We sell low-voltage switchboards, and the main switch is still the one thing in them that we buy in. I want our own: an intelligent draw-out air circuit breaker, three poles, 2000 A, for 50 Hz boards up to 690 V. Plan on 25,000 a year at a works cost of no more than €1,200. It has to break 80 kA at 400 V and stand 12 kV of impulse, to IEC 60947-2, and last 10,000 operations. It must see a fault and trip even when the control supply is dead, and one person must still be able to close it then, with no more than 150 N of hand effort. Keep the loss under 450 W at full current, because the cubicles run warm.

It goes into our present cubicle: 420 wide, 490 high and 580 deep with the breaker in any position behind or through the closed door, terminals included. The shelf takes four M10 bolts on 265 across by 175 deep. The busbars are 60 wide at 95 pitch, in two rows 112 apart, and the lower row's joint face is 92 above the shelf. Each has four M12 holes, 28 across by 40 deep, the hole rows 297 and 337 behind the front shelf bolts. The builders need at least 40 control connections, later options included. Complete, it may weigh 80 kg. Fitters must be able to isolate it, and test its controls while isolated, with the door shut. It must not move while it is closed, and nobody may touch live metal when it is out.

We have a press shop, machining, welding, plating, moulding for thermoplastics and thermosets, coil winding and an electronics line. Nearby suppliers do castings, forgings, extrusions, springs, sintered parts, laser cutting and rubber.

# The design

**What the fault asks for**

At 80 kA the first peak is 2.2 times as high, 176 kA. That peak, not the 2000 A, sizes the contacts, the latches and whatever holds the breaker in its cradle. The 12 kV impulse asks for 14 mm of air, so 14 is my least distance through air from live parts to earthed metal or the next pole.

The loss limit gives 450 / (3 x 2000²) = 37 µΩ a pole. Half a metre of 60 x 20 copper has about 7 µΩ. The other 30 are for joints and contacts, so I keep joints few, and silver them.

**Where the mechanism goes**

The busbars fix three poles at 95 pitch, with terminals in two rows. The operating mechanism's frames are 226 high and 93 wide. On top of the pole case, which ends 352 above the shelf, they would reach 578, over the 490 allowed. Beside the poles they would make the whole 468 wide, over 420. So the mechanism stands in front of the poles, where the buttons and handle are wanted anyway.

Across, the pole case takes 283 and its steel sides bring it to 289. With 20 a side for rails and racking sectors, the walls stand 329 apart. The rear flanges make the whole 375.

**Keeping contacts shut at 176 kA**

The force that blows a contact open grows with the square of its current. I split each pole into seven fingers, at 25 kA each, where I estimate 270 N a tip. One solid contact would see 49 times that, 13 kN, which no spring in this space can hold. Each finger is pivoted 24 from its tip's middle and 36 from its tail, so the current's own field presses the tip on. Two springs a finger add about 68 N, or 82 on the middle one.

Between the fingers stand steel webs, which carry each finger's 2 kN from the pin into the carrier. Without them the 8 mm pin would have to span 64 between its cheeks under 14 kN: 112 N m, over 2,000 MPa.

The middle finger leads the others and breaks last. It has tungsten-copper tips and a long horn, which takes the arc up into fourteen steel splitters. The main tips are silver-tin oxide against silver-nickel, unlike, so that they don't weld when they share a large arc.

**Closing at full speed with a dead supply**

Three poles press with about 490 N each, and must shut in some 70 ms. The motor's 30 N m at 8 rpm give only 2 J in that time, and I estimate a need of 25 J. A solenoid of that power needs the supply that may be dead. So a coil spring stores the energy, charged by motor or handle. The handle swings 40 degrees and moves a 22-tooth ratchet by two teeth, 32.7 degrees. The charge takes 188 degrees: six strokes. With 16 N m on the shaft and the hand 123 above it, that is 130 N.

The spring drives a cam, the cam a roller, and the roller the main shaft. A latch holds the roller in line. When it lets go, the opening springs part the poles wherever the cam stands. The latch acts through a toggle near its dead centre, so the release sees a small part of the poles' force.

**Seeing the fault**

One iron-cored transformer a pole could both measure and supply, but it saturates long before 80 kA. I put two rings in one cup round each lower bar: an air-cored coil to measure, and an iron core to power the controller. The controller only cancels a magnet's hold on a spring-loaded plunger, so a trip needs little energy.

**Moving 46 mm, and then not moving**

Connected, the bars enter the bridge fingers by 19. At 35 out, the test position, they stand 16 clear of them; at 46, 27 clear. Control contacts still touch at 35 and have parted at 46.

A lead screw behind the front beam is cranked through the closed door: 28 turns move a nut 56, and a rack and cross shaft turn a toothed sector on each side, whose fork moves the body. A screw fixed straight to the body would be simpler, but would have to be uncoupled before the body could be drawn out. The forks let go by themselves.

A short circuit pushes the body out with about 8 kN a side. Held by the forks, that is 8 kN x 28.4 = 227 N m on a sector, or 5.7 kN on module 2 teeth 6 wide: some 1,200 MPa. So each sector also has a claw, whose face is round about the pivot and stands before a lug on the body. The push goes into the sector's stud and puts no torque on the gears.

Between the connected and the test position a cam lifts a bar that holds the trip shaft turned. A closed breaker therefore trips within the first 8 mm, while its bars still cover the bridge fingers' pads. Beyond the test position the cam rises again, as a breaker closed there could otherwise be racked the last 11 and drawn out closed. Now it trips within 8 and is held tripped when disconnected, and one that was closed on the drawn-out rails trips as it is pushed in. As the bars leave, a shutter drops 37 over windows 23 high, and laps them by 14.

The rails then draw out 214. That brings the bar ends 59 behind the panel's face, ahead of the terminal block at 78, and the body lifts off.

**Forty wires across 329 mm**

At 10.16 pitch one row of 40 terminals is 406 long. Two staggered rows give 47 in 245. Sprung wipers connect them to the body, so racking bends no wire.

**Materials and processes at 25,000 a year**

- Steelwork: mostly 3 mm plate, blanked and bent, its studs headed or turned and many of them riveted. The cost aim decides this: dies pay at 50,000 cradle walls a year, and laser time or machined brackets don't. Plate of 5 mm for the cradle's walls and base and the body's sides would add about 8 kg and use up the mass limit.
- Pole case: glass-filled polyester (BMC), pressed in two halves round 18 brass inserts. Nylon would creep under the bolts and suffer more from the arc. BMC wants draft and even walls, so the partitions are hollowed.
- Copper: sawn bar for terminals and bars, blanked strip for fingers.
- Closing cam, its roller, latches and most linkage pins: case-hardened, with bores and journals ground, for the 10,000 operations.
- Fascia, controller housing and beam: moulded PC-ABS.
- Bought: gear motor, auxiliary switch, relay, microswitch, display, bearings, fasteners.

**Order of assembly**

Fingers, webs and links go on the carriers, and the braids are welded on. Bars, sensors and carriers go into the rear case, and the front case is bolted on. Then come main shaft, prebuilt mechanism, switch, motor, side plates, controller, control plug, chutes and fascia. The cradle is built from its base and racking drive, with walls, beam, rear contacts and top. The body is set on the drawn-out rails and racked in.

**Check against the brief**

The model still lacks two things that I ask for below before release: a link that bars the crank hole until the main shaft stands fully open and holds the breaker tripped while the crank is in, and a trip plunger with clearly more force.

- Width 375 of 420, height 439 of 490: met. Depth 474 connected, 520 racked out, of 580: met.
- Shelf bolts on 265 x 175, busbars at 95 in rows 112 apart, the lower joint face 92 up, holes on 28 x 40, 297 and 337 behind the front bolts: met.
- Mass: 72 kg estimated, met; to be weighed.
- Control connections: 47 terminals, met; 28 are wired, and 19 are kept for options.
- Hand effort: 130 N at the peak by estimate; to be tested.
- Live parts covered: met by the shutter, which laps its windows by 14.
- Isolating and testing behind the shut door: screw and test position are there, but not yet shown to isolate. Across the test position's 16 of air the standard asks for 18.5 kV at sea level, not 12. The margin is thin: the control contacts part only a few millimetres beyond the test position. Both need working out with their tolerances before release; if they fall short, the travel must grow.
- No movement while closed: missed as worded. A closed breaker moves up to 8 mm before it trips, from the connected or the test position. Before release, the crank hole must stay barred until the main shaft stands fully open, which welded tips would prevent, and the breaker must be held tripped while the crank is in. The main shaft rides on the body and the crank hole stands in the cradle, so I have to work out a link that does both over the whole 46 of travel.
- Loss: 360 W estimated; a heat run must show it.
- Tripping without supply: missed. The main current feeds the controller, but the trip plunger has only 5% more force than the latch may ask.
- 80 kA, 12 kV and the rest of IEC 60947-2, 10,000 operations: to be tested. For 690 V the brief names no breaking current; I have to ask for it, as the arc chutes depend on it.
- €1,200: not costed, which must be done part by part before release. Blanked steelwork, riveted studs and sawn copper serve it.

Weak spots still open: the braids carry 2.6 A/mm² and bend on about four times their diameter, so heat and endurance runs must prove them. The trip plunger has about 62 N where the latch may ask 59 at a fault's peak, which is thin. This one can't stay, as a missed trip can burn the board: before release the plunger needs clearly more force than the latch can ask, which may cost some of the 20 N left in the hand effort. The magnet's hold of 107 N already takes 1.6 T across the 12 mm pole, near the steel's limit, so pole, magnet, coil, plunger spring and rearming spring have to be worked out anew together. The main shaft relies on the frames to catch it when a short circuit bends it. Whether it springs back straight isn't shown: I have to work out its stress between frames and sides, and it may need a stronger steel or a larger diameter.

design.py (build123d, millimetres) builds the pieces and their assembly, and ends with product, the parts list, where each made piece names the folder of its shop programs. Its other words: bodies: what moves as one, the first standing still; joins: how the copies of a body hold; joints: a tree, each at 0 in the pose drawn; flexible: thin and springy; stops: copies that meet at the end of a range; loops: pins that close a linkage; couples: gears, screws, belts and cables; followers: pushed along until they touch; springs: their two ends; order: each copy with the way it comes from, and how far; show: about six seconds of the product at work; stands: false if it is held, hung or bolted down; mounted: what a wall, door or bench holds; limbs: a latch, tab or flap that bends as part of its piece; yearly: how many are made in a year; spec: the ratings, loads, sizes and flows of such a product; drives: what moves each axis; tools: tool points with their payload; harnesses: wires and cables with their ends, holds and runs, cut to length. Part 1 of 8:

FILE: design.py
"""Draw-out air circuit breaker, 2000 A, three poles: connected, open and discharged.

x runs across from the middle, y back from the fascia's face, z up from the mounting plane.
Pairs in the mechanism are (y, z), and its angles run from +y toward +z.
"""

from collections import defaultdict
from contextlib import contextmanager
from functools import cache
from math import acos, asin, atan2, cos, degrees, dist, pi, radians, sin, tan

from build123d import *


def span(middle, size):
    return (middle - size / 2, middle + size / 2)


def inset(ends, by):
    return (ends[0] + by, ends[1] - by)


def polar(centre, radius, angle):
    return (centre[0] + radius * cos(radians(angle)), centre[1] + radius * sin(radians(angle)))


def heading(p, q):
    return degrees(atan2(q[1] - p[1], q[0] - p[0]))


def relative(p, origin):
    return (p[0] - origin[0], p[1] - origin[1])


def turned(p, angle, to=(0, 0)):
    """p, turned about the origin and carried to another point."""
    return polar(to, dist(p, (0, 0)), heading((0, 0), p) + angle)


def knee(p, a, q, b, side):
    """Where a link of length a on p meets a link of length b on q, left (1) or right (-1) of the line."""
    c = dist(p, q)
    return polar(p, a, heading(p, q) + side * degrees(acos((a * a + c * c - b * b) / (2 * a * c))))


O = (0, 0)
SIDES = (-1, 1)
PLATE = 3
BEND = 3
WALL = 3
DRAFT, CORE_DRAFT, SHUT_OFF = 0.5, 1, 3
PLAY = 0.2
RUN = 0.06
CLEAR = {3: 3.4, 4: 4.5, 5: 5.5, 6: 6.6, 8: 9, 10: 11}
CLINCH = {4: 5.4, 6: 8.7}
PILOT = {2.2: 1.7, 2.9: 2.3, 4.2: 3.3}
THERMOSET_PILOT = {4.2: 3.7, 4.8: 4.3}  # for thread-cutting screws
PITCH = {3: 0.5, 4: 0.7, 5: 0.8, 6: 1, 8: 1.25, 14: 2}
PRESS, TIGHT = 0.04, 0.02
WELD_CHAMFER, RIVET_SINK = 1.5, 1.2

# Coil springs: wire, outside diameter, fitted length
CONTACT_SPRING_L, CLOSING_SPRING_L, RETURN_SPRING_L, ACTUATOR_SPRING_L, RESET_SPRING_L, REARM_SPRING_L = 16, 128, 20, 15, 16, 32
COILS = {
    "Shutter spring": (0.8, 6, 120),
    "Interlock spring": (0.6, 6, 36),
    "Contact spring": (1.1, 7, CONTACT_SPRING_L),
    "Opening spring": (2.2, 14.5, 98),
    "Closing spring": (4.5, 27, CLOSING_SPRING_L),
    "Trip latch spring": (1, 8, 74),
    "Latch spring": (0.6, 6, 50),
    "Handle spring": (0.9, 8, 50),
    "Return spring": (0.5, 6, RETURN_SPRING_L),
    "Actuator spring": (1.5, 15.5, ACTUATOR_SPRING_L),
    "Reset spring": (0.5, 6, RESET_SPRING_L),
    "Rearming spring": (2, 13, REARM_SPRING_L),
}


def hook_span(spring, *necks):
    """How far apart the pins stand, with necks of those diameters, on which that spring is hooked."""
    wire_d, _, fitted = COILS[spring]
    return fitted + wire_d + sum(necks) / 2


# Cradle frame
CRADLE_X = 167.5
CRADLE_IN = CRADLE_X - PLATE
CRADLE_FRONT, CRADLE_REAR, CRADLE_TOP = 30, 350, 435
CRADLE_FOOT, CRADLE_STEP = 66, (272, 380)
FLANGE_X = 187.5
HAND_HOLE = (165, 332, 114, 30)  # y, z, length, height
BASE_FRONT, BASE_REAR, BASE_RIM = 40, 344, 28
MOUNT_X, MOUNT_Y, MOUNT_PITCH = 132.5, 107, 175  # four M10 on 265 x 175
BASE_SCREWS = [(y, 17) for y in (85, 150, 320)]
TOP_T, TOP_FRONT, TOP_TAB = 2.5, 96, 390
TOP_SCREWS = [(y, 419) for y in (125, 250)]
EARTH = (315, 48)
EARTH_LEAF_Y, EARTH_LEAF_Z, LEAF_T, LEAF_SLOPE = (138, 150), 210, 1.5, 26
LEAF_FINGERS, LEAF_FINGER_W, LEAF_SLIT = 6, 6.5, 2
EARTH_LEAF_SCREWS = [(y, z) for y in EARTH_LEAF_Y for z in span(EARTH_LEAF_Z, 28)]

# Rails and guides
RAIL_X, RAIL_T, RAIL_TOP, RAIL_DEPTH = 156.9, 5, 112, 38
RAIL_SEAT, RAIL_TONGUE, RAIL_HORN = (RAIL_X, RAIL_X + RAIL_T), (40, 110), (118, 131)
RAIL_TRAVEL = 214
RAIL_STUDS = [(y, RAIL_TOP - 21) for y in (45, 115)]
GRIP_X, GRIP_Y, GRIP_Z = (146, 167), (15, 29.5), (36, 114)
GRIP_PINS, GRIP_RIBS = [(23.5, z) for z in (55, 95)], (48, 75, 102)
RAIL_CAP_X, RAIL_CAP_Y, RAIL_CAP_Z = (153, 163.8), (24, 38), (114.5, 137)
GUIDE_X, GUIDE_Z = 158.5, 132.5
GUIDE_SCREWS, GUIDE_SPACER = [(y, 148) for y in (54, 270)], (6.4, 12, 3)
GUIDE_CAP_X, GUIDE_CAP_Y, GUIDE_CAP_Z = (153.5, 164.2), (30, 72), (166, 180)
ROLLER_D, ROLLER_HUB, ROLLER_FLANGES, AXLE_D = 20, 4, (3.5, 2), 10
CIRCLIP_GROOVE, CIRCLIP_T, CIRCLIP_ROOM = 9.6, 1, 17  # DIN 471 10 x 1
ROLLERS = [(y, RAIL_TOP + ROLLER_D / 2) for y in (110, 270)]

# Front beam
BEAM_X, BEAM_NOSE_X, BEAM_STEP, BEAM_Z, BEAM_WALL = 141, 118, 9, (2, 38), 2.5
SCREW_Z = 21
CRANK_X, DIAL_X, PADLOCK_X, BLANK_X = -95, -41, 44, 94
BEAM_RECESSES, RECESS_DEPTH, RECESS_SPLAY = ((-114, -74), (22, 68)), 11, 15
BEAM_SCREWS = [(-129, 26, 13), (131, 13, 31), (131, 29, 31)]  # x, z, y of the head's seat
DIAL_D, DIAL_SWING, DIAL_PANEL, DIAL_PANEL_DEPTH = 20, 70, (-71, -19), 0.4
PADLOCK_T, PADLOCK_TRAVEL = 5, 14
PADLOCK_HOLE, PADLOCK_PIN = (19, 26), (RECESS_DEPTH + BEAM_WALL + PADLOCK_TRAVEL + 1.5, 27)
BLADE_PIVOT, BLADE_Y, BLADE_T, BLADE_SWING = (30, 15), RECESS_DEPTH + BEAM_WALL + PLAY, 2, 20
BLADE_SLEEVE = (6.2, 10, 24)
BLANK_HOLE, BLANK_BEAD = 15, 0.2
CRANK_PINS, CRANK_D, CRANK_END, CRANK_SQUARE, CRANK_OUT = (50, 140), 14, 218, 7, 225
CRANK_BAR, CRANK_PLAY, CRANK_EYE, CRANK_STOP, CRANK_SOCKET, CRANK_PILOT = (12, 5), 0.5, 3.1, 0.05, 10, (7.4, 13)

# Racking drive
RACKING = 46
LEAD_D, LEAD_PITCH, NUT_TRAVEL, LEAD_SQUARE = 14, 2, 56, (18, 29)
NUT_X, NUT_Y = 14, (46, 72)
MODULE, PINION_TEETH, SECTOR_TEETH, BACKLASH = 2, 18, 40, 0.2
PINION_R, SECTOR_R = MODULE * PINION_TEETH / 2, MODULE * SECTOR_TEETH / 2
CROSS_SHAFT, CROSS_D, CROSS_FLOAT = (243, 26), 16, 1
PINION_FACE, PINION_HUB = 10, (25, 22)
SECTOR_WAY = 143
SECTOR = polar(CROSS_SHAFT, PINION_R + SECTOR_R, SECTOR_WAY)
SECTOR_X, SECTOR_T, LEVER_T, PIVOT_D = 149, 6, 4, 12
PIVOT_STUDS = {"Pivot stud": (LEVER_T, 20, 6, 0), "Sector stud": (SECTOR_T, 24, 8, 2.7)}  # lever, collar, bolt, length of the spigot
STUD_PLATE = (CLEAR[8], 60, 6)  # backs the wall behind a sector's stud
PINIONS, PINION_PIN = ((0, -1), (0, 1), (-156, 1), (156, -1)), 16  # x of the toothed face, and the hub's side
CROSS_SWING = degrees(NUT_TRAVEL / PINION_R)
SECTOR_SWING = degrees(NUT_TRAVEL / SECTOR_R)
FORK_LEAN, FORK_LAST, FORK_PULL, DRIVE_PIN_D = 11, 55, 54, 10  # the pin lies FORK_LEAN behind the upright when connected, FORK_LAST before it when disconnected
FORK_RISE = RACKING / (tan(radians(FORK_LEAN)) + tan(radians(FORK_LAST)))
FORK_PUSH = FORK_RISE / cos(radians(FORK_LAST)) - DRIVE_PIN_D / 2 - PLAY
DRIVE_PIN = (SECTOR[0] + FORK_RISE * tan(radians(FORK_LEAN)), SECTOR[1] + FORK_RISE)
# A claw on each sector draws the body the last 9 by a lug, and then stands before it with a face that is round about the pivot.
# So the 8 kN a side with which a short circuit pushes the body out go straight into the studs, and put no torque on the gears.
CLAW_R, CLAW_WAYS, LUG_NOSE, LUG_T, LUG_TOP, FORK_SLACK = (43, 56), (164.5, 175.5, 205), 6, 8, 100, (4.4, 0.8)
LUG = (SECTOR[0] - CLAW_R[0] + LUG_NOSE + 0.05, SECTOR[1])
RACK_Z, RACK_W, RACK_BAR, RACK_END = CROSS_SHAFT[1] + PINION_R - MODULE, 2 * PINION_FACE, 12, 253
RACK_SCREWS, RACK_GAPS = (53, 65), range(-11, 2)
BRACKET_Y = (NUT_Y[1] + NUT_TRAVEL + 3, 194)
BRACKET_SCREWS, BRACKET_TOP = [(x, 15) for x in (-72, -20, 20)], 59
STAY_X, STAY_T, STAY_TENON, STAY_LAP, STAY_ROOM = 28.5, 5, span(SCREW_Z, 10), 36, 0.5
COLLAR_D, COLLAR_L, COLLAR_PIN = 16, 8, 4
COLLARS = inset((NUT_Y[0], NUT_Y[1] + NUT_TRAVEL), -8.1 - COLLAR_L / 2)  # their middles, outside the two bushes
FORK_Y, FORK_T, FORK_SCREWS = 56, 2, [(66.5, z) for z in (11, 31)]
SKEW_R, ROD_D, ROD_BEND = 14, 4, 4

# Racking interlock
TEST_POSITION = 35
TEST_TRAVEL = SECTOR_R * radians(FORK_LEAN + heading(O, (FORK_RISE, TEST_POSITION + SECTOR[0] - DRIVE_PIN[0])))  # of the nut
INTERLOCK_X, INTERLOCK_Y, INTERLOCK_T = -51.2, 90, 2
INTERLOCK_FOOT, INTERLOCK_NOSE, INTERLOCK_LIFT, INTERLOCK_FLANK = 50, 3, 5.5, 40
INTERLOCK_GUIDES = [(INTERLOCK_Y, z) for z in (92, 212)]
INTERLOCK_SCREWS = [(-68, y) for y in (60, 90)]
INTERLOCK_POST, INTERLOCK_NECK, INTERLOCK_TIP = (102, 128), 8, 5

# Main circuit
RATED_AMPS, POLE_PITCH = 2000, 95
PHASES, POLES = "ABC", (-POLE_PITCH, 0, POLE_PITCH)
BAR_W, BAR_T, BAR_Z = 60, 20, (102, 214)
BAR_END, BAR_FRONT, BAR_CHAMFER = 319, (220, 262), 2.5
BARS = [(x, z) for x in POLES for z in BAR_Z]
TERMINAL_Y = (321, 461)
TERMINAL_HOLE, TERMINAL_GRID, TERMINAL_EDGE = 13, (28, 40), 17  # for M12 bolts and lugs
TERMINAL_SCREWS, TERMINAL_BRACKET_T, TERMINAL_BRACKET_RISE = [(x, 376) for x in (-16, 16)], 4, 46
BRACKET_BOLTS = [(x + dx, z + TERMINAL_BRACKET_RISE) for x, z in BARS for dx, _ in TERMINAL_SCREWS]
BRIDGE_COUNT, BRIDGE_T, BRIDGE_PITCH, BRIDGE_L, BRIDGE_H = 8, 6, 6.15, 49.6, 13
BRIDGE_RELIEF, BRIDGE_RAMP, BRIDGE_PAD, BRIDGE_SPRING_T = 0.6, 25, (4, 8), 1.2
INSULATOR_X, INSULATOR_Y, INSULATOR_Z, INSULATOR_T = 146, (300, 383), (67, 360), 8
INSULATOR_SCREWS = [(side * 178, z) for side in SIDES for z in (80, 210, 340)]
POCKET, ROOT_R = (49.4, 56), 2.5
BAR_ENTRY = (BAR_W + 3.6, BAR_T + 2.6)  # wider than body, bars and insulator can stand off their places
WINDOW = (64, 23)
SHUTTER_T, SHUTTER_Y, SHUTTER_DROP = 2, 295.7, WINDOW[1] + 14
SHUTTER_X, SHUTTER_TOP, SHUTTER_LUG_X, SHUTTER_HASP, SHACKLE_HOLE = 141, 308, 162, (154, 348), 6.5
SHUTTER_GUIDES = [(side * POLE_PITCH / 2, z) for side in SIDES for z in (135, 255)]
SHUTTER_PIVOT, SHUTTER_TIP_R, SHUTTER_SLACK, LEVER_PIN_D = (215, 270), 6, 0.8, 10
SHUTTER_TIP = (SHUTTER_Y + SHUTTER_T / 2, SHUTTER_PIVOT[1] + (SHUTTER_DROP + SHUTTER_SLACK) / 2)
SHUTTER_SWING = 2 * heading(SHUTTER_PIVOT, SHUTTER_TIP)
SHUTTER_PIN, SHUTTER_HUB_R, SHUTTER_REST_D = polar(SHUTTER_PIVOT, 20, -15), 12, 3
SHUTTER_REST = turned((dist(SHUTTER_PIVOT, SHUTTER_TIP) / 2, -(SHUTTER_HUB_R + SHUTTER_TIP_R + SHUTTER_REST_D) / 2 - 0.05), -SHUTTER_SWING / 2, SHUTTER_PIVOT)
SHUTTER_SPRING_X, SHUTTER_HOOK = CRADLE_IN - 7.5, polar(SHUTTER_TIP, SHUTTER_TIP_R, 90)
POST_NECK, ANCHOR_D, ANCHOR_NECK = 4, 4, 3
SHUTTER_ANCHOR = polar(SHUTTER_HOOK, hook_span("Shutter spring", POST_NECK), -90)

# Pole case, contacts and chutes
CASE_X, CASE_FRONT, CASE_PARTING, CASE_REAR, CASE_Z = 141.5, 150, 206, 290, (68, 352)
CHAMBER = 40.5
BODY_FOOT = INTERLOCK_FOOT - 3  # lifted out, the body stands on its side plates
PARTITIONS = [(side * POLE_PITCH / 2, 0) for side in SIDES]
CASE_BOLTS, CASE_SEATS = [(x, z) for x, _ in PARTITIONS for z in (170, 320)], (CASE_FRONT + 11, CASE_REAR - 9)
CASE_WALLS, CASE_FLOOR, CASE_TONGUE = (CASE_FRONT + 7, CASE_FRONT + 14), CASE_Z[0] + 7, 4
BOLT_SLEEVE = (6.5, 8.5, 30)  # covers a bolt where it crosses the seam: 12 kV of impulse ask for 14 of air to the carriers
CASE_LIP = (2.9, 10)  # thickness and length
LINK_WINDOW, LINK_WEB, SENSOR_BAY = (30, (162, 206)), (158, 161), (74, 144)
INSERT_D, INSERT_L = {5: 7, 6: 9}, 10
# P-clips lead each sensor's cable forward under the case; those of poles B and C cross to the controller in a lane each
WIRE_CLIP_X, CLIP_HOLE_DEPTH, CLIP_REAR, CLIP_FRONT, CLIP_ROW = 10.5, 11.5, 238, (176, 197, 176), CASE_FRONT + 7
SENSOR_CABLE_D, ACTUATOR_LEAD_D = 4.2, 3.2
P_CLIPS = {"Wire clip": (SENSOR_CABLE_D, 10, WIRE_CLIP_X, 4.4), "Lead clip": (ACTUATOR_LEAD_D, 8, 7.5, 3.2)}  # bore, width, reach of the screw, its hole
CLIP_BAND = 1.2
CLIP_LANES = ((), [(-48, 90)], [(x, -90) for x in (66, 15, -35)])  # x of the screw, and its heading from there to the cable
CASE_CLIPS = [[((x + WIRE_CLIP_X, y), 180) for y in (CLIP_REAR, front)] + [((at, CLIP_ROW), way) for at, way in lane] for x, front, lane in zip(POLES, CLIP_FRONT, CLIP_LANES)]
CASE_HOLLOWS = ((93, 158), (182, 253), (271, 308))
CASE_SCREWS, CASE_PAD, CASE_PILOT = [(175, 122), (235, 122), (172, 238), (262, 174)], 18, 11
SPIGOT_Z, SPIGOT_D, SPIGOT_L = 250, 6, 2.5  # moulded on the front case, they keep side plates and frames in line for the shafts
SIDE_SPIGOTS = [(CASE_FRONT + 7, z) for z in (SPIGOT_Z, 86)]
BLOCK_L, BLOCK_Y, BLOCK_SCREW_X, BLOCK_SEAT = 16, (238, 262), 16, 4
CARRIER, CARRIER_X, CARRIER_SWING = (CASE_PARTING, 122), 30.5, 20
CARRIER_LINK, CARRIER_FINGER, CARRIER_BACK = (-4, 68), (34, 68), 18  # from the carrier's pivot, closed
CHEEK_SCREWS, CARRIER_POCKETS = [(5, 48), (2, 86)], ((43, 59), (77, 96))
# A finger's pin stands nearer its tip than its tail, so the current's own field presses it on: at 176 kA with 270 N and more,
# which with the springs' 68 N outweighs the 270 N that push the tips apart. The middle finger has the same levers, and leads
# the others by 1.7: it makes first and breaks last. Above 15 kA the main tips share its arc; they are unlike, so that they don't weld.
FINGER_COUNT, FINGER_T, FINGER_PITCH, FINGER_TAIL, BRAID_D = 7, 7, 8.5, 36, 8.4
FINGERS = [(k - (FINGER_COUNT - 1) / 2) * FINGER_PITCH for k in range(FINGER_COUNT)]
COMB, COMB_T, COMB_FOOT = [(k - FINGER_COUNT / 2) * FINGER_PITCH for k in range(FINGER_COUNT + 1)], 1.2, (51, 92)
FINGER_SPRINGS, FINGER_SEAT = (8, 22), -8.5
TIP_T, TIP_H, TIP_AT, FINGER_WIPE, FINGER_HORN = 3, 14, (16, 24), 7, 44
ARCING_WIPE, ARCING_HORN, ARCING_W, ARCING_H, FIXED_TIP_W = 11, 76, 8, 36, 25.5
RUNNER_T, RUNNER_SCREW = 2, 9.5
CHUTE_X, CHUTE_Y, CHUTE_FOOT, CHUTE_WALL = 39.5, (164.5, 277.5), 257, 4
CHUTE_SCREWS = (157, 284)
SPLITTER_COUNT, SPLITTER_T, SPLITTER_W, SPLITTER_PITCH, SPLITTER_Y, SPLITTER_Z = 14, 2, 71.5, 6.5, 173, (268, 350)
SPLITTERS = [SPLITTER_Y + k * SPLITTER_PITCH for k in range(SPLITTER_COUNT)]
SPLITTER_TABS, SPLITTER_TAB_W, BAFFLE_T = (-16, 16), 8, 2
SENSOR_Y, SENSOR_SIZE, SENSOR_EAR = 266, (76, 36, 23), 35
SENSOR_WALL, SENSOR_FLOOR, SENSOR_COVER, SENSOR_BUILD, SUPPLY_BUILD = 1.2, 1.6, 3, 0.8, 1.6
SENSOR_COILS = {"sensors": (SENSOR_FLOOR, 12.4), "transformers": (12.8, SENSOR_SIZE[2] - SENSOR_COVER)}  # from the cup's foot
SENSOR_LEADS = [end - 2 for _, end in SENSOR_COILS.values()]
SENSOR_OUTLET = 16  # from the cup's foot

# Operating mechanism
FRAME_X = (-49, -17, 41)
FRAME_FRONT, FRAME_REAR, FRAME_TOP = 18, CASE_FRONT - 9, 277
FRAME_FEET, FRAME_FOOT_X = (84, 262), 12.5
FRAME_SCREWS = [(x, z) for x in (FRAME_X[0] + PLATE - FRAME_FOOT_X, FRAME_X[2] + FRAME_FOOT_X) for z in FRAME_FEET]
FRAME_SPIGOTS, MAIN_SHAFT_ROOM, MAIN_SHAFT_FLOAT = [(x, SPIGOT_Z) for x, _ in FRAME_SCREWS[::2]], 0.8, 1
FRONT_CASE_DATUM, REAR_CASE_DATUM = (Vector(0, y, sum(FRAME_FEET) / 2) for y in (CASE_FRONT, SENSOR_Y))  # amid their inserts
SPACER_BAR = 12
SPACERS = [(28, FRAME_TOP - SPACER_BAR / 2), (52, FRAME_TOP - SPACER_BAR / 2), (28, 83), (132, 106)]
BAY = FRAME_X[2] - FRAME_X[1] - PLATE
SPRING_BAY = FRAME_X[1] - FRAME_X[0] - PLATE
TUBE_SPACER, LATCH_SLEEVE = (6, 10, SPRING_BAY), (11, 15, 11)
MAIN_SHAFT, MAIN_D, MAIN_ARM, POLE_LINK = (118, 205), 20, 32, 54.5
LINK_T, LINK_EYE, PIN_D = 8, 8, 8
ARM_X = LINK_T / 2 + PLAY
SPRING_ARM_X = 134
PIN_GRIPS = {"Link pin": 2 * (ARM_X + PLATE) + PLAY, "Knee pin": 2 * (ARM_X + 2 * PLATE) + 3 * PLAY, "Carrier pin": 2 * (CARRIER_X + PLATE) + PLAY}
FINGER_PIN = turned(CARRIER_FINGER, CARRIER_SWING, CARRIER)
LINK_OPEN = turned(CARRIER_LINK, CARRIER_SWING, CARRIER)
ARM_OPEN = knee(MAIN_SHAFT, MAIN_ARM, LINK_OPEN, POLE_LINK, -1)
ARM_SHUT = knee(MAIN_SHAFT, MAIN_ARM, turned(CARRIER_LINK, 0, CARRIER), POLE_LINK, -1)
ARM_WAY = heading(MAIN_SHAFT, ARM_OPEN)
MAIN_SWING = heading(MAIN_SHAFT, ARM_SHUT) - ARM_WAY
OPENING_SPRING_X, STUD_NECK = 125, 6
SPRING_ARM_WAY = 140
OPENING_HOOK = polar(MAIN_SHAFT, MAIN_ARM, SPRING_ARM_WAY)
OPENING_ANCHOR = polar(OPENING_HOOK, hook_span("Opening spring", STUD_NECK, STUD_NECK), 90)
# A pad on each spring arm ends the opening stroke on a rubber block, which the case backs: 4.7 J squeeze it by 2.5, at 11 MPa.
BUFFER_PAD, BUFFER_PAD_SIZE, BUFFER_WAY, BUFFER_W = polar(O, MAIN_ARM, 56), (14, 22, 4), -15, 16
BUFFER_STUD, BUFFER_STUD_D, LATCH_BUFFER_D, LATCH_BUFFER_L = (CASE_FRONT - 6.5, 254), 6, 14, 7
CAM_SHAFT, CAM_R, CAM_THROW, CAM_T, CAM_ROLLER = (56, 132), 46, 15.2, 6, 9
CAM_DWELL, CAM_HOLES = (178, 380), [(side * 20, -20) for side in SIDES]
CAM_D, CAM_KEY, KEY_W, KEY_FLOOR, KEYWAY_TOP = 20, (-2.9, 29.1), 6, 6.5, 12.8  # parallel key DIN 6885 B 6 x 6, with square ends
KEYSEAT, KEYSEAT_W = inset(CAM_KEY, -KEY_W / 2), KEY_W - TIGHT  # P9
RATCHET_FLATS, DOG_FLATS, DOG_X, WEB_T = 16, 8, (68, 76), 5
CHARGED = 188
DRIVE_LINK, LATCH_LINK, LATCH_ARM, LATCH_TAIL = 63, 102, 36, 55  # when set, latch link and latch arm are a toggle near its dead centre: the latch's first stage
LATCH_SHAFT, LATCH_LINK_BOW = (74, 199), ((35, -9), (58, 0))
ROLLER_OPEN = knee(CAM_SHAFT, CAM_R + CAM_ROLLER, ARM_OPEN, DRIVE_LINK, -1)
ROLLER_SHUT = knee(CAM_SHAFT, CAM_R + CAM_ROLLER, ARM_SHUT, DRIVE_LINK, -1)
LATCH_TRIPPED = knee(LATCH_SHAFT, LATCH_ARM, ROLLER_OPEN, LATCH_LINK, -1)
LATCH_SET = knee(LATCH_SHAFT, LATCH_ARM, ROLLER_SHUT, LATCH_LINK, -1)
LATCH_SWING = (heading(LATCH_SHAFT, LATCH_TRIPPED) - heading(LATCH_SHAFT, LATCH_SET)) % 360
TRIP_WAY, CLOSE_WAY, TAIL_LAG, HALF_LEAN, HALF_D, NOTCH_R = 110, 70, 4.2, 55, 10, 0.5
TRIP_SHAFT = polar(LATCH_SHAFT, LATCH_TAIL + 3, TRIP_WAY)
CLOSE_SHAFT = polar(LATCH_SHAFT, LATCH_TAIL + 3, CLOSE_WAY)
NEEDLE_BEARING, NEEDLE_JOURNAL = (HALF_D + 0.02, 17, 12), HALF_D - 0.01  # NK 10/12; they keep the trip shaft light under the latch's load
NEEDLE_BORE = NEEDLE_BEARING[1] - 0.03  # R7, as for a thin housing
NEEDLE_SEATS = [span(x + PLATE / 2, NEEDLE_BEARING[2]) for x in FRAME_X[1:]]
TRIP_CLIPS, CLOSE_CLIPS = inset(NEEDLE_SEATS[1], -0.1), inset((FRAME_X[2], FRAME_X[2] + PLATE), -0.1)
TRIP_TAIL_WAY = TRIP_WAY - TAIL_LAG + LATCH_SWING
LATCH_OVERRUN = 1  # so much further a latch swings to its rest, which lets the half-shaft snap back
CLOSE_TAIL_WAY = CLOSE_WAY - TAIL_LAG - LATCH_OVERRUN
TAIL_W, TAIL_HOOK = 7, (22, -2)
CLOSING_LATCH_X, CLOSING_LATCH_T, LATCH_D = 15.5, 4, 10
LATCH_SPRING_X = (10, 24.5)
TRIP_HOOK = turned(TAIL_HOOK, TRIP_TAIL_WAY, LATCH_SHAFT)
CLOSE_HOOK = turned(TAIL_HOOK, CLOSE_TAIL_WAY, LATCH_SHAFT)
TRIP_ANCHOR = polar(TRIP_HOOK, hook_span("Trip latch spring", ANCHOR_D, ANCHOR_D), 14.5)
CLOSE_ANCHOR = polar(CLOSE_HOOK, hook_span("Latch spring", ANCHOR_D, ANCHOR_D), 22)
CLOSE_REST = turned((38, -TAIL_W - 2), CLOSE_TAIL_WAY, LATCH_SHAFT)
LATCH_ENDS = (LATCH_OVERRUN, -LATCH_SWING - LATCH_OVERRUN)
TRIP_RESTS = [turned(at, TRIP_TAIL_WAY + end, LATCH_SHAFT) for at, end in zip(((LATCH_TAIL - 3, LATCH_BUFFER_D / 2), (30, -TAIL_W - LATCH_BUFFER_D / 2)), LATCH_ENDS)]
STOP_PIN_R, STOP_PIN_WAY, STOP_PIN_SEAT, STOP_DISC_R, STOP_DISC_X = 28, 20, 10, 35, 25.8
STOP_PIN, TOE_LEAN = polar(CAM_SHAFT, STOP_PIN_R, STOP_PIN_WAY), -5  # when charged
LATCH_TOE = relative(polar(STOP_PIN, PIN_D / 2 + 0.05, 90 + TOE_LEAN), LATCH_SHAFT)
CAM_SLEEVE, CAM_SHIM = (CAM_D + 0.25, 29, STOP_DISC_X - CAM_T / 2), (CAM_D, 28, 2)
SPRING_X, SPRING_WAY, CRANK_R = FRAME_X[1] - SPRING_BAY / 2, 75, 18
SPRING_SEAT, ROD_EYE, CRANK_PIN_D, WEB_SEAT = 40, 12, 10, 14
TRUNNION_T, TRUNNION_W, TRUNNION_D = 16, 26, 12
CRANK_WAY = SPRING_WAY + 187  # charged, the crank is 16 degrees past dead centre, and pushes with twice the bearings' friction
CRANK_PIN = polar(CAM_SHAFT, CRANK_R, CRANK_WAY)
TRUNNION = polar(CRANK_PIN, SPRING_SEAT + CLOSING_SPRING_L + TRUNNION_T / 2, SPRING_WAY)
RATCHET_X, RATCHET_PLATE, RATCHET_T, RATCHET_TEETH, RATCHET_R, RATCHET_ROOT = 47.2, 4, 3.8, 22, 26, 22
RATCHET_END, RATCHET_GAP = RATCHET_X + 2 * RATCHET_T, (11, 12)  # the drive ratchet lacks these teeth, so the handle runs idle once the spring is charged
RATCHET_STEP = 360 / RATCHET_TEETH
DRIVE_PAWL_WAY, PAWL_T, PAWL_WIRE, PAWL_BEND, PAWL_COIL_R = 100, 3, 0.7, 1.2, 5.1
HOLD_PAWL_WAY = DRIVE_PAWL_WAY - 5 * RATCHET_STEP
PAWL_PIVOT, PAWL_ANCHOR = (28.5, -22), (28.5, -33)  # from the ratchet's middle, the tooth's face along the first axis
PAWL_REACH, PAWL_COLLAR, PAWL_TENON = dist(PAWL_PIVOT, PAWL_ANCHOR), 7.4, 6
DRIVE_PAWL = turned(PAWL_PIVOT, DRIVE_PAWL_WAY, CAM_SHAFT)
HOLD_PAWL = turned(PAWL_PIVOT, HOLD_PAWL_WAY, CAM_SHAFT)
HANDLE_T, HANDLE_SWING, HANDLE_SPRING_X = 4, 40, 67
HANDLE_HOOK = polar(CAM_SHAFT, 34, 88)
HANDLE_ANCHOR = polar(HANDLE_HOOK, hook_span("Handle spring", ANCHOR_D, ANCHOR_D), 8)
HANDLE_TOE, HANDLE_TOE_W, HANDLE_STOP_R, HANDLE_STOP_D = -99, 12, 38, 10
HANDLE_STOPS = [turned((HANDLE_STOP_R, side * (HANDLE_TOE_W + HANDLE_STOP_D) / 2), HANDLE_TOE + swing, CAM_SHAFT) for side, swing in zip(SIDES, (0, HANDLE_SWING))]
SIGNAL_CAM, SIGNAL_HUB, SIGNAL_NOSE, FLAG_CAM_WAY, SWITCH_CAM_WAY = 19, 14, 5, 216, -8
FLAG_R, FLAG_BORE, CONTACT_FLAG_X, CHARGE_FLAG_X = 68, 10.1, -13.8, 26
SHELF_Z = FRAME_TOP + PLATE
SHELF_SCREW_X = 23
SHELF_SCREWS = [(SHELF_SCREW_X, y) for y, _ in SPACERS[:2]]
PADDLE_ARM, PADDLE_DROP, PADDLE_HEEL, PADDLE_W, PADDLE_T, CLOSE_PAWL_T = 14, 16, 11, 7, 8, 2
RELEASE_COIL, BOBBIN_FOOT, BOBBIN_HEAD, BOBBIN_FLANGE = (12.6, 20, 29), 2, 3, 24
RELEASE_WRAP = (RELEASE_COIL[1], RELEASE_COIL[1] + 1, RELEASE_COIL[2])
RELEASE_W, RELEASE_H, RELEASE_FEET, STROKE = 14, BOBBIN_FOOT + RELEASE_COIL[2] + BOBBIN_HEAD, 20, 7
CORE_D, CORE_BORES = 10, (3.2, 6.4)
YOKE_T, YOKE_LEG, YOKE_HOLE, ROD_THREAD = 2, 13, 8.8, 9
PADDLE_PIN_WAY = 45
HOOK, HOOK_X, HOOK_SWING, HOOK_TOE, HOOK_CAM_WAY = (117, 236), 32, 10, 6, 122
INTERLOCK_FINGER = (TRIP_SHAFT[0] + 10, TRIP_SHAFT[1] - PADDLE_W / 2 - 0.6)  # its front upper edge, under the paddle's heel
RELEASES = [(-26, TRIP_SHAFT[0] - PADDLE_ARM - 2), (10, TRIP_SHAFT[0] - PADDLE_ARM), (25, CLOSE_SHAFT[0] - PADDLE_ARM)]
TRIP_PADDLES, CLOSE_PADDLES = [x for x, _ in RELEASES[:2]], [RELEASES[2][0], RELEASES[2][0] + PADDLE_T + CLOSE_PAWL_T + 1.5 * PLAY]
RETURN_SPRINGS = [(x, y + PADDLE_ARM + PADDLE_HEEL) for x, y in RELEASES[1:]]
RELEASE_ROD = (TRIP_SHAFT[1] + PADDLE_W / 2 + 0.1 - SHELF_Z, RELEASE_H - 6)
COIL_TAGS, TAG_D, TAG_L = [(14.3, side * 3) for side in SIDES], 1, 9
COIL_BLADE = (2.8, 0.8, BOBBIN_HEAD + 7)  # blade terminal 2.8 x 0.8
SOLENOIDS = list(zip(("shunt coil", "closing coil"), RELEASES[1:]))
PUSH_ROD_L, PUSH_ROD_END, PUSH_ROD_Z = 40, TRIP_SHAFT[0] - PADDLE_W / 2, TRIP_SHAFT[1] - PADDLE_DROP
ROD_GUIDES, ROD_GUIDE_BAR = [(y, PUSH_ROD_Z) for y in (33.5, 46)], (8, 10)
RELAY, RELAY_SIZE, RELAY_EAR = (4, 95), (15, 30, 30), 2
RELAY_SCREWS, RELAY_TABS = [(0, side * 18.5) for side in SIDES], [(0, 7 * (k - 1.5)) for k in range(4)]
SWITCH_FRONT, SWITCH_TIP, SWITCH_FLANGE = 120, 218, CASE_FRONT - 2
SWITCH_X, SWITCH_PLUNGER, SWITCH_SCREWS = (66, 116), (75, 133), [(x, 266) for x in (76, 106)]
SWITCH_COLUMNS, SWITCH_ROWS = [sum(SWITCH_X) / 2 + 9.5 * (k - 2) for k in range(5)], [255 - 7 * k for k in range(4)]
SWITCH_TABS, SWITCH_TAB = [(x, z) for x in SWITCH_COLUMNS for z in SWITCH_ROWS], (4.8, 7, 0.8)  # blade terminal 4.8 x 0.8
MOTOR_SCREWS = [(88, 100), (88, 160), (68, 124)]
LIMIT_SWITCH = ((92, 120), (82, 98), (CAM_SHAFT[1] + 40, CAM_SHAFT[1] + 56))
MOTOR_X, MOTOR_TOP = 105, CAM_SHAFT[1] + 118
MOTOR_SOCKET = (MOTOR_X, CAM_SHAFT[0] + 18, MOTOR_TOP + 10)  # the middle of its mouth

# Anti-pumping. The close button turns its half-shaft through a pawl, whose foot stands on the charge flag. As the spring
# lets go, the flag lifts the pawl off the push rod and the half-shaft falls back. The pawl drops in again only once the button is let go.
CLOSE_PAWL, CLOSE_PAWL_X, CLOSE_PAWL_GAP, CLOSE_PAWL_TOE = (CLOSE_SHAFT[0], PUSH_ROD_Z), (sum(CLOSE_PADDLES) - CLOSE_PAWL_T) / 2, 0.8, 2.5
FLAG_LEDGE, FLAG_LEDGE_TOP, FLAG_DROP = (-54, -33), 3.5, 11
CLOSE_PAWL_FOOT = relative(turned((-44, FLAG_LEDGE_TOP + CLOSE_PAWL_TOE), FLAG_DROP, LATCH_SHAFT), CLOSE_PAWL)
CLOSE_PAWL_LIFT = heading(CLOSE_PAWL_FOOT, O) - degrees(asin((PUSH_ROD_Z - LATCH_SHAFT[1] - FLAG_LEDGE_TOP - CLOSE_PAWL_TOE) / dist(O, CLOSE_PAWL_FOOT)))

# Trip actuator. A magnet holds the plunger up with 107 N, when warm, against its spring of 75 N, until a pulse in the coil
# cancels the flux. A cam on the main shaft holds the rearming lever down while the poles are shut. As they open, the cam leaves the lever,
# whose own spring then presses the plunger home on its pole with 100 N.
ACTUATOR_COIL, MAGNET, ACTUATOR_CORE, ACTUATOR_W = (14.6, 21.6, 16), (4, 20, 1.5), 12, 22
POLE_FACE, POLE_SEAT, POLE_FLANGE = 14, BOBBIN_FOOT + ACTUATOR_COIL[2] + BOBBIN_HEAD, 1.5
ACTUATOR_H = POLE_SEAT + POLE_FLANGE + MAGNET[2]
PLUNGER_NECK, PLUNGER_THREAD, PLUNGER_CLIP = 11, 8, -PLATE - ACTUATOR_SPRING_L
REARM_PIVOT, REARM_TAB, REARM_SWING = (130, 268), SHELF_Z + ACTUATOR_H + YOKE_T + STROKE + 6, 5.3
REARM_LOBE, REARM_LOBE_R, REARM_FACE_WAY, REARM_SLACK = polar(O, 10.3, -38), 9.3, 25, 0.8
REARM_SPRING = (FRAME_X[1] + PLATE + 2 + PLAY, 72)

# Lock-out. The plunger works the trip shaft through a bar, whose top holds the reset button in. After a fault trip the
# button springs out, and its arm stands over the bar: the trip shaft stays turned, and the poles can't close until it is pressed.
LOCK_OUT_T, LOCK_OUT_X, LOCK_OUT_Y = 2, FRAME_X[0] + PLATE + PLAY, span(RELEASES[0][1], 16)
LOCK_OUT_TAB, LOCK_OUT_TOP, LOCK_OUT_GUIDE = TRIP_SHAFT[1] + PADDLE_W / 2 + 0.1, 311, (50, 236)
LOCK_OUT_SPRING = (LOCK_OUT_X + LOCK_OUT_T / 2, RELEASES[0][1])

# Control wires, what they are tied to, and the earth bond
WIRE_D, LOOM, LOOM_D, LOOM_TIES, LOOM_BRACKET_T = 2.5, (sum(SWITCH_X) / 2, 95), 12, (316, 294), 1.5
LOOM_NOTCH = (1.5, 4.5)  # depth and height of a tie's seat
LEAD_CLIP = (-34, 66)  # its screw, on the release shelf
BOND, RING_T, RING_BARREL_D, RING_BARREL = (116, 88), 0.8, 4, (7, 11.8)
# Crimp housings: across, up, depth in the socket, the socket's length
HOUSINGS = {"Mini-Fit 2": (5.4, 9.6, 9, 24), "Mini-Fit 2x2": (9.6, 9.6, 9, 24), "Micro-Fit 2": (3.9, 6.9, 6, 17), "Micro-Fit 2x2": (6.9, 6.9, 6, 17)}
SOCKET_WALL, SOCKET_BARB = 1.1, 0.6

# Fascia
NOSE_X, NOSE_Z, NOSE_DEPTH = 140, (70, 330), 55
SHOULDER_X, SHOULDER_Z, FASCIA_REAR = 152, (280, 372), 148
SHOULDER_RIM = [(y, SHOULDER_Z[0] + (y - NOSE_DEPTH - WALL) * tan(radians(SHUT_OFF))) for y in (NOSE_DEPTH + WALL, FASCIA_REAR)]  # the lower edge of its sides
FASCIA_SCREW, FASCIA_SEAT = (136.5, 340), 64
FASCIA_TAB = (67, 150)
BUTTON_X, BUTTON_Z, BUTTON_SIZE, BUTTON_FACE, BUTTON_SLEEVE = 25, 243, (26, 27), 4, 14
BUTTON_HOLLOW_R, BUTTON_HOLLOW_DEPTH, BUTTON_HOLLOW_Z = 20, 1.3, 3.5
ROD_GUIDE_REACH = (-BUTTON_X - FRAME_X[0] - PLATE, FRAME_X[2] - BUTTON_X)  # from the outer frames
FLAG_Z, FLAG_SIZE = 199.5, (26, 13)
SLOT_X, SLOT_TOP, SLOT_OPEN, SLOT_DEPTH = (47.5, 72.5), 317, (105, 316.5), 20
CUP_Y, CUP_Z, CUP_WALL = (SLOT_DEPTH + 2.5 + PLAY, 40.5), (276.5, SLOT_TOP + 2.5), 2.5  # the finger cup behind the slot's top
CUP_SCREW = (40, 269)
SLOT_CHEEK, SLOT_SILL = (42, 175), 34
HANDLE_X, HANDLE_W, HANDLE_TOP = 60, 19.5, 293
HANDLE_Y, APRON_R, APRON_END = (4, 19), (28, 31), 240
HANDLE_PINS, HANDLE_RIBS = [(13, z) for z in (195, 270)], (160, 178, 220, 245, 284.2)
NAME_PANEL = (41, 88.5, 98.5)
DIAGRAM_X, DIAGRAM_Z, DIAGRAM_DEPTH = (6, 112), (333, 362), 0.4
RATING_X, RATING_Z = (75, 137), (87, 216)

# Controller and its door
CONTROLLER_X, CONTROLLER_Y, CONTROLLER_Z, CONTROLLER_WALL = (-131, -53), (10, 72), (75, 318), 2
CONTROLLER_MID = sum(CONTROLLER_X) / 2
CONTROLLER_SCREWS = [(CONTROLLER_MID + side * 32.5, z) for side in SIDES for z in (136, 256)]
CONTROLLER_BRACKET = [(86, z) for z in (136, 256)]
# The sockets that snap into the lid: housing and places
LID_SOCKETS = {
    "Supply socket": ("Mini-Fit 2", [(CONTROLLER_MID, 281)]),
    "Actuator socket": ("Micro-Fit 2", [(CONTROLLER_MID + 20, 281)]),
    "Sensor socket": ("Micro-Fit 2x2", [(CONTROLLER_MID + 18 * k, 88) for k in (-1, 0, 1)]),
}
LID_INSERT, PILLAR_L = (5.6, 8), 50
BOARD_Y, BOARD_T, BOARD_W = 19, 1.6, 65
BOARD_SCREWS = [(CONTROLLER_MID + side * 20, z) for side in SIDES for z in (85, 173, 295)]
# The board's plugs: middle, pitch, ways
BOARD_PLUGS = {
    "supply": ((CONTROLLER_MID, 293), 7.92, 2),
    "trip": ((CONTROLLER_MID + 25, 274), 2.5, 2),
    "sensors": ((CONTROLLER_MID, 103.5), 2.5, 6),
    "transformers": ((CONTROLLER_MID, 135), 2.5, 6),
}
KEY_PITCH = 13.5
KEYS = [(CONTROLLER_MID + k * KEY_PITCH, z) for z, row in ((183, [2]), (162, [2]), (111.5, [-2, 1, 2]), (95.5, range(-2, 3))) for k in row]
LAMPS = [(CONTROLLER_MID + k * KEY_PITCH, z) for k, z in ((2, 212), (2, 204), (2, 196), (-2, 183), (-1, 111.5), (0, 111.5), (0, 83))]
LAMPS += [(-104 + k * 7.8, 183) for k in range(5)] + [(-108.5 + k * 10.7, 162) for k in range(4)]
DISPLAY, DISPLAY_SIZE = (-96, 203), (50.3, 19)
RESET = (-94, 307)
RESET_POP, RESET_PUSH, RESET_TAIL, RESET_ARM_T = 8, 1.5, 3.6, 4

RESET_ARM = (LOCK_OUT_Y[1] + 0.1, CONTROLLER_Y[1] - RESET_SPRING_L)
# The fault switch, a subminiature microswitch 20 x 10 x 6.4 that the reset button's tail presses
MICRO_CASE, MICRO_BELOW, MICRO_PITCH, MICRO_TAGS, MICRO_TAG_L = (19.8, 10.2, 6.4), 2.9, 9.5, (-8, 0.8, 8), 7.7
MICRO_PLUNGER, MICRO_FREE, MICRO_PRESSED = -2.5, 8.9, 8.1
FAULT_SWITCH = (RESET[0] + RESET_TAIL / 2 + MICRO_PRESSED, CONTROLLER_Y[1] + CONTROLLER_WALL + 5, RESET[1] + MICRO_PLUNGER)
FAULT_SWITCH_SCREWS = [(FAULT_SWITCH[0], z) for z in span(FAULT_SWITCH[2], MICRO_PITCH)]
DOOR_X, DOOR_Z, DOOR_DEPTH = (-130.5, -50.5), (75, 317), 7
DOOR_HINGE, DOOR_SWING = (DOOR_X[0], -3.7), 180
HASP_Z, HASP_HOLE, HINGE_SEAT = (78, 116), (-10, 108), 2
CATCH_X, CATCH_Z, CATCH_T, CATCH_W, CATCH_BEND = CONTROLLER_X[1] - 1.7, 185.5, 1.5, 8, 6
# The fascia's windows: across, up, depth of the sleeve
WINDOWS = [(span(side * BUTTON_X, wide), span(z, high), depth) for side in SIDES for (wide, high), z, depth in ((BUTTON_SIZE, BUTTON_Z, BUTTON_SLEEVE), (FLAG_SIZE, FLAG_Z, 5))]
WINDOWS += [(inset(CONTROLLER_X, 1.5), inset(CONTROLLER_Z, 3), CONTROLLER_Y[0] - 0.5)]

# Control terminals
WAYS, WAY_PITCH = (24, 23), 10.16
ROW_Y, ROW_Z, ROW_LEDGE = (89, 105), (413, 430), (407, 422)
ROW_X = [[(k - (count - 1) / 2) * WAY_PITCH for k in range(count)] for count in WAYS]
BLOCK_X, CHEEK_X, BLOCK_FRONT, BLOCK_REAR, BLOCK_Z = 122.7, 135, 78, 122, (377.5, 438)
EAR_X, EAR_Z, CHEEK_HOLES, LUG_Y = 128.5, 425, (405, 395), 110
CHEEK_WEB, BLOCK_LEAN = BLOCK_FRONT + 8, 1.1
STRIP_T, STRIP_W, STRIP_HEAD, STRIP_TAIL, CLAMP_T = 1.5, 2, 7, 43, 0.8  # the tails have 3 of air between them, for 4 kV of impulse
TAIL_RIB_W, TAIL_RIB_DROP = 2, 4.5  # ribs part the tails over their whole length, and keep a finger 2.8 off them
GUARD_GATE = (BLOCK_FRONT + 4, BLOCK_FRONT + 10)
TAIL_RIBS = [((k - sum(WAYS) / 2) * WAY_PITCH / 2, 0) for k in range(sum(WAYS) + 1)]

# Secondary plug. Its contacts end in blades, which stand in two tiers of cells that are open to the front.
PLUG_X, PLUG_FRONT, PLUG_TOP, PLUG_NOTCH = BLOCK_X, 79, 372, 61
CELL_WALL, CELL_H, BLADE_Z = 1.5, 6, (369.5, 362)
PLUG_BLADE, PLUG_SLEEVE = (2.8, 7, 0.8), (5, 17)  # blade terminal 2.8 x 0.8; diameter and length of its receptacle's sleeve
PLUG_WALL, PLUG_DECK, PLUG_FLOOR = (96, 99), BLADE_Z[1] - PLUG_BLADE[2] / 2, BLADE_Z[1] - CELL_H / 2 - CELL_WALL
WIPER_Y, WIPER_L, WIPER_W, WIPER_T, WIPER_SET = (128, 144), 26, 1.8, PLUG_BLADE[2], 3  # a free wiper stands WIPER_SET higher, twice the play of body and cradle
PLUG_SCREWS = [(side * 70, 342) for side in SIDES]
PLUG_RIM = [(CASE_FRONT, 334), (CASE_FRONT - WALL, 334), (PLUG_WALL[1], PLUG_FLOOR), (PLUG_WALL[0], PLUG_FLOOR)]
WIRED = [*range(1, 10), *range(29, 48)]
# Bridges under the cells' floor take the ties of the loom
TIE_BRIDGES, TIE_Y, TIE_SLOT, TIE_BAR = (-102, -80, -58, -21, 16, 41, 66), (PLUG_WALL[0] - 8, PLUG_WALL[0]), (4.5, 2), 2


# Features. "axis" is "x", "y" or "z"; pairs are then (y, z), (x, z) or (x, y).

CUT = Mode.SUBTRACT
AXES = {"x": (1, 0, 0), "y": (0, 1, 0), "z": (0, 0, 1)}


def point(axis, at, along):
    return {"x": (along, *at), "y": (at[0], along, at[1]), "z": (*at, along)}[axis]


def toward(axis, at, start, end):
    """A plane at start whose normal looks toward end."""
    return Plane(point(axis, at, start), x_dir=AXES["y" if axis == "x" else "x"], z_dir=Vector(AXES[axis]) * (end - start))


def block(x, y, z, mode=Mode.ADD):
    with Locations((sum(x) / 2, sum(y) / 2, sum(z) / 2)):
        Box(abs(x[1] - x[0]), abs(y[1] - y[0]), abs(z[1] - z[0]), mode=mode)


def rounds(axis, places, d, start, end, mode=Mode.ADD, draft=0):
    """Bosses or holes of diameter d at start; draft narrows them toward end."""
    length, foot = abs(end - start), (Align.CENTER, Align.CENTER, Align.MIN)
    with Locations([toward(axis, at, start, end).location for at in places]):
        if draft:
            Cone(d / 2, d / 2 - length * tan(radians(draft)), length, align=foot, mode=mode)
        else:
            Cylinder(d / 2, length, align=foot, mode=mode)


def holes(axis, places, d, start, end, draft=0):
    rounds(axis, places, d, start, end, CUT, draft)


def drill_hole(d, depth):
    """What a drill of 118 degrees takes out along z, to that depth at its full diameter."""
    with BuildPart(mode=Mode.PRIVATE) as hole:
        revolve(Plane.XZ * outline(O, (d / 2, 0), (d / 2, depth), (0, depth + 0.3 * d)), Axis.Z)
    return hole.part


def blind_threads(axis, places, d, start, end):
    """Threads to end, with the tap drill's run-on beyond."""
    holes(axis, places, d, start, end)
    core = drill_hole(d - PITCH[d], abs(end - start) + 2 * PITCH[d])
    with Locations([toward(axis, at, start, end).location for at in places]):
        add(core, mode=CUT)


def prism(sketch, axis, start, end, mode=Mode.ADD):
    plane = {"x": Plane.YZ, "y": Plane.XZ, "z": Plane.XY}[axis]
    extrude(Pos(point(axis, O, start)) * (plane * sketch), end - start, dir=AXES[axis], mode=mode)


def tapered(sketch, axis, start, end, mode=Mode.ADD):
    """A prism that narrows toward end by the draft."""
    with BuildPart(mode=Mode.PRIVATE) as pad:
        extrude(sketch, abs(end - start), taper=DRAFT)
        if (end > start) == (axis == "y"):
            mirror(about=Plane.XZ, mode=Mode.REPLACE)
    with Locations(toward(axis, O, start, end).location):
        add(pad.part, mode=mode)


def drafted(axis, u, v, start, end, mode=Mode.ADD, radius=0, draft=DRAFT, places=(O,), edge=0):
    """Pads or pockets that span u and v at start and narrow toward end (or widen, if draft is negative); edge rounds the narrow end."""
    if draft < 0:
        grown = abs(end - start) * tan(radians(draft))
        u, v, start, end = inset(u, grown), inset(v, grown), end, start
    with BuildPart(mode=Mode.PRIVATE) as pad:
        with BuildSketch() as foot:
            Rectangle(u[1] - u[0], v[1] - v[0])
            if radius:
                fillet(foot.vertices(), radius)
        extrude(amount=abs(end - start), taper=abs(draft))
        if edge:
            fillet(pad.faces().sort_by(Axis.Z)[-1].edges(), edge)
    with Locations([toward(axis, (sum(u) / 2 + a, sum(v) / 2 + b), start, end).location for a, b in places]):
        add(pad.part, mode=mode)


def ribbed_socket(axis, room, seat, ribs, mouth, floor):
    """A cap's hollow; ribs across it, at those places along the second side, grip the plate that stands in seat."""
    drafted(axis, *room, mouth, floor, CUT, 0.6, edge=0.35)
    drafted(axis, inset(room[0], -0.5), span(0, 1.4), floor, mouth, places=[(0, at) for at in ribs])
    drafted(axis, span(sum(seat[0]) / 2, 1.4), inset(room[1], -0.5), floor, mouth)
    prism(window(inset(seat[0], PRESS), seat[1], 0), axis, mouth, floor, CUT)


def pin_seats(axis, places, d, mouth, floor):
    """Holes in a moulding with three crush ribs, which grip a round pin without bursting the boss."""
    depth = abs(floor - mouth)
    with BuildPart(mode=Mode.PRIVATE) as seat:
        rounds("z", [O], d + 0.6, 0, depth, draft=DRAFT)
        for way in (0, 120, 240):
            prism(outline(*[turned(p, way) for p in ((d / 2 - PRESS, -0.2), (d / 2 + 0.5, -0.5), (d / 2 + 0.5, 0.5), (d / 2 - PRESS, 0.2))]), "z", 1, depth, CUT)
    with Locations([toward(axis, at, mouth, floor).location for at in places]):
        add(seat.part, mode=CUT)


def outline(*corners):
    """A polygon of corners (u, v), or (u, v, radius) where they are rounded."""
    if sum(p[0] * q[1] - q[0] * p[1] for p, q in zip(corners, corners[1:] + corners[:1])) < 0:
        corners = corners[::-1]
    with BuildSketch(mode=Mode.PRIVATE) as sketch:
        Polygon(*[c[:2] for c in corners], align=None)
        for corner in corners:
            if corner[2:]:
                fillet(sketch.vertices().sort_by_distance((*corner[:2], 0))[0], corner[2])
    return sketch.sketch


def lever(*eyes):
    """A chain of round eyes (centre, radius) with straight flanks between them."""
    with BuildSketch(mode=Mode.PRIVATE) as sketch:
        for (p, a), (q, b) in zip(eyes, eyes[1:]):
            way, flank = heading(p, q), degrees(acos((a - b) / dist(p, q)))
            with BuildLine():
                ThreePointArc(polar(p, a, way + flank), polar(p, -a, way), polar(p, a, way - flank))
                Line(polar(p, a, way - flank), polar(q, b, way - flank))
                ThreePointArc(polar(q, b, way - flank), polar(q, b, way), polar(q, b, way + flank))
                Line(polar(q, b, way + flank), polar(p, a, way + flank))
            make_face()
    return sketch.sketch


def folded(path, t=PLATE, radius=BEND):
    """The section of a sheet that lies to the left of path, with bends of that inside radius."""
    ways = [heading(p, q) for p, q in zip(path, path[1:])]
    near, far = [path[0]], [polar(path[0], t, ways[0] + 90)]
    for p, before, after in zip(path[1:], ways, ways[1:]):
        turn = (after - before + 180) % 360 - 180
        near.append((*p, radius + t * (turn > 0)))
        far.append((*polar(p, t / cos(radians(turn / 2)), before + turn / 2 + 90), radius + t * (turn < 0)))
    return outline(*near, path[-1], polar(path[-1], t, ways[-1] + 90), *far[::-1])


def slot(p, q, width):
    return lever((p, width / 2), (q, width / 2))


def window(u, v, radius):
    return outline(*[(u[i], v[j], radius)[:3 if radius else 2] for i, j in ((0, 0), (1, 0), (1, 1), (0, 1))])


def hexagon(across, at=O):
    return outline(*[polar(at, across / 2 / cos(pi / 6), 60 * k) for k in range(6)])


def two_flats(d, across):
    with BuildSketch(mode=Mode.PRIVATE) as sketch:
        Circle(d / 2)
        Rectangle(2 * d, across, mode=Mode.INTERSECT)
    return sketch.sketch


def gear(teeth, count=None, first=0):
    """Involute teeth of 20 degrees, the first on that heading; fewer than all make a sector."""
    pitch, step = MODULE * teeth / 2, 360 / teeth
    base, root, tip = pitch * cos(radians(20)), pitch - 1.25 * MODULE, pitch + MODULE
    roll = lambda r: tan(acos(min(base / r, 1))) - acos(min(base / r, 1))
    half = lambda r: degrees((pi * MODULE - BACKLASH) / 4 / pitch + roll(pitch) - roll(r))
    foot = base if base - root > 0.5 else root
    radii = [foot + (tip - foot) * f for f in (0, 0.15, 0.4, 0.7, 1)]
    ways = [first + k * step for k in range(count or teeth)]
    with BuildSketch(mode=Mode.PRIVATE) as sketch:
        with BuildLine():
            for way in ways:
                for side in SIDES:
                    if foot > root:
                        Line(polar(O, root, way + side * half(root)), polar(O, foot, way + side * half(root)))
                    Spline([polar(O, r, way + side * half(r)) for r in radii])
                CenterArc(O, tip, way - half(tip), 2 * half(tip))
                if not count or way != ways[-1]:
                    CenterArc(O, root, way + half(root), step - 2 * half(root))
            if count:
                Polyline(polar(O, root, ways[-1] + half(root)), O, polar(O, root, first - half(root)))
        make_face()
    return sketch.sketch
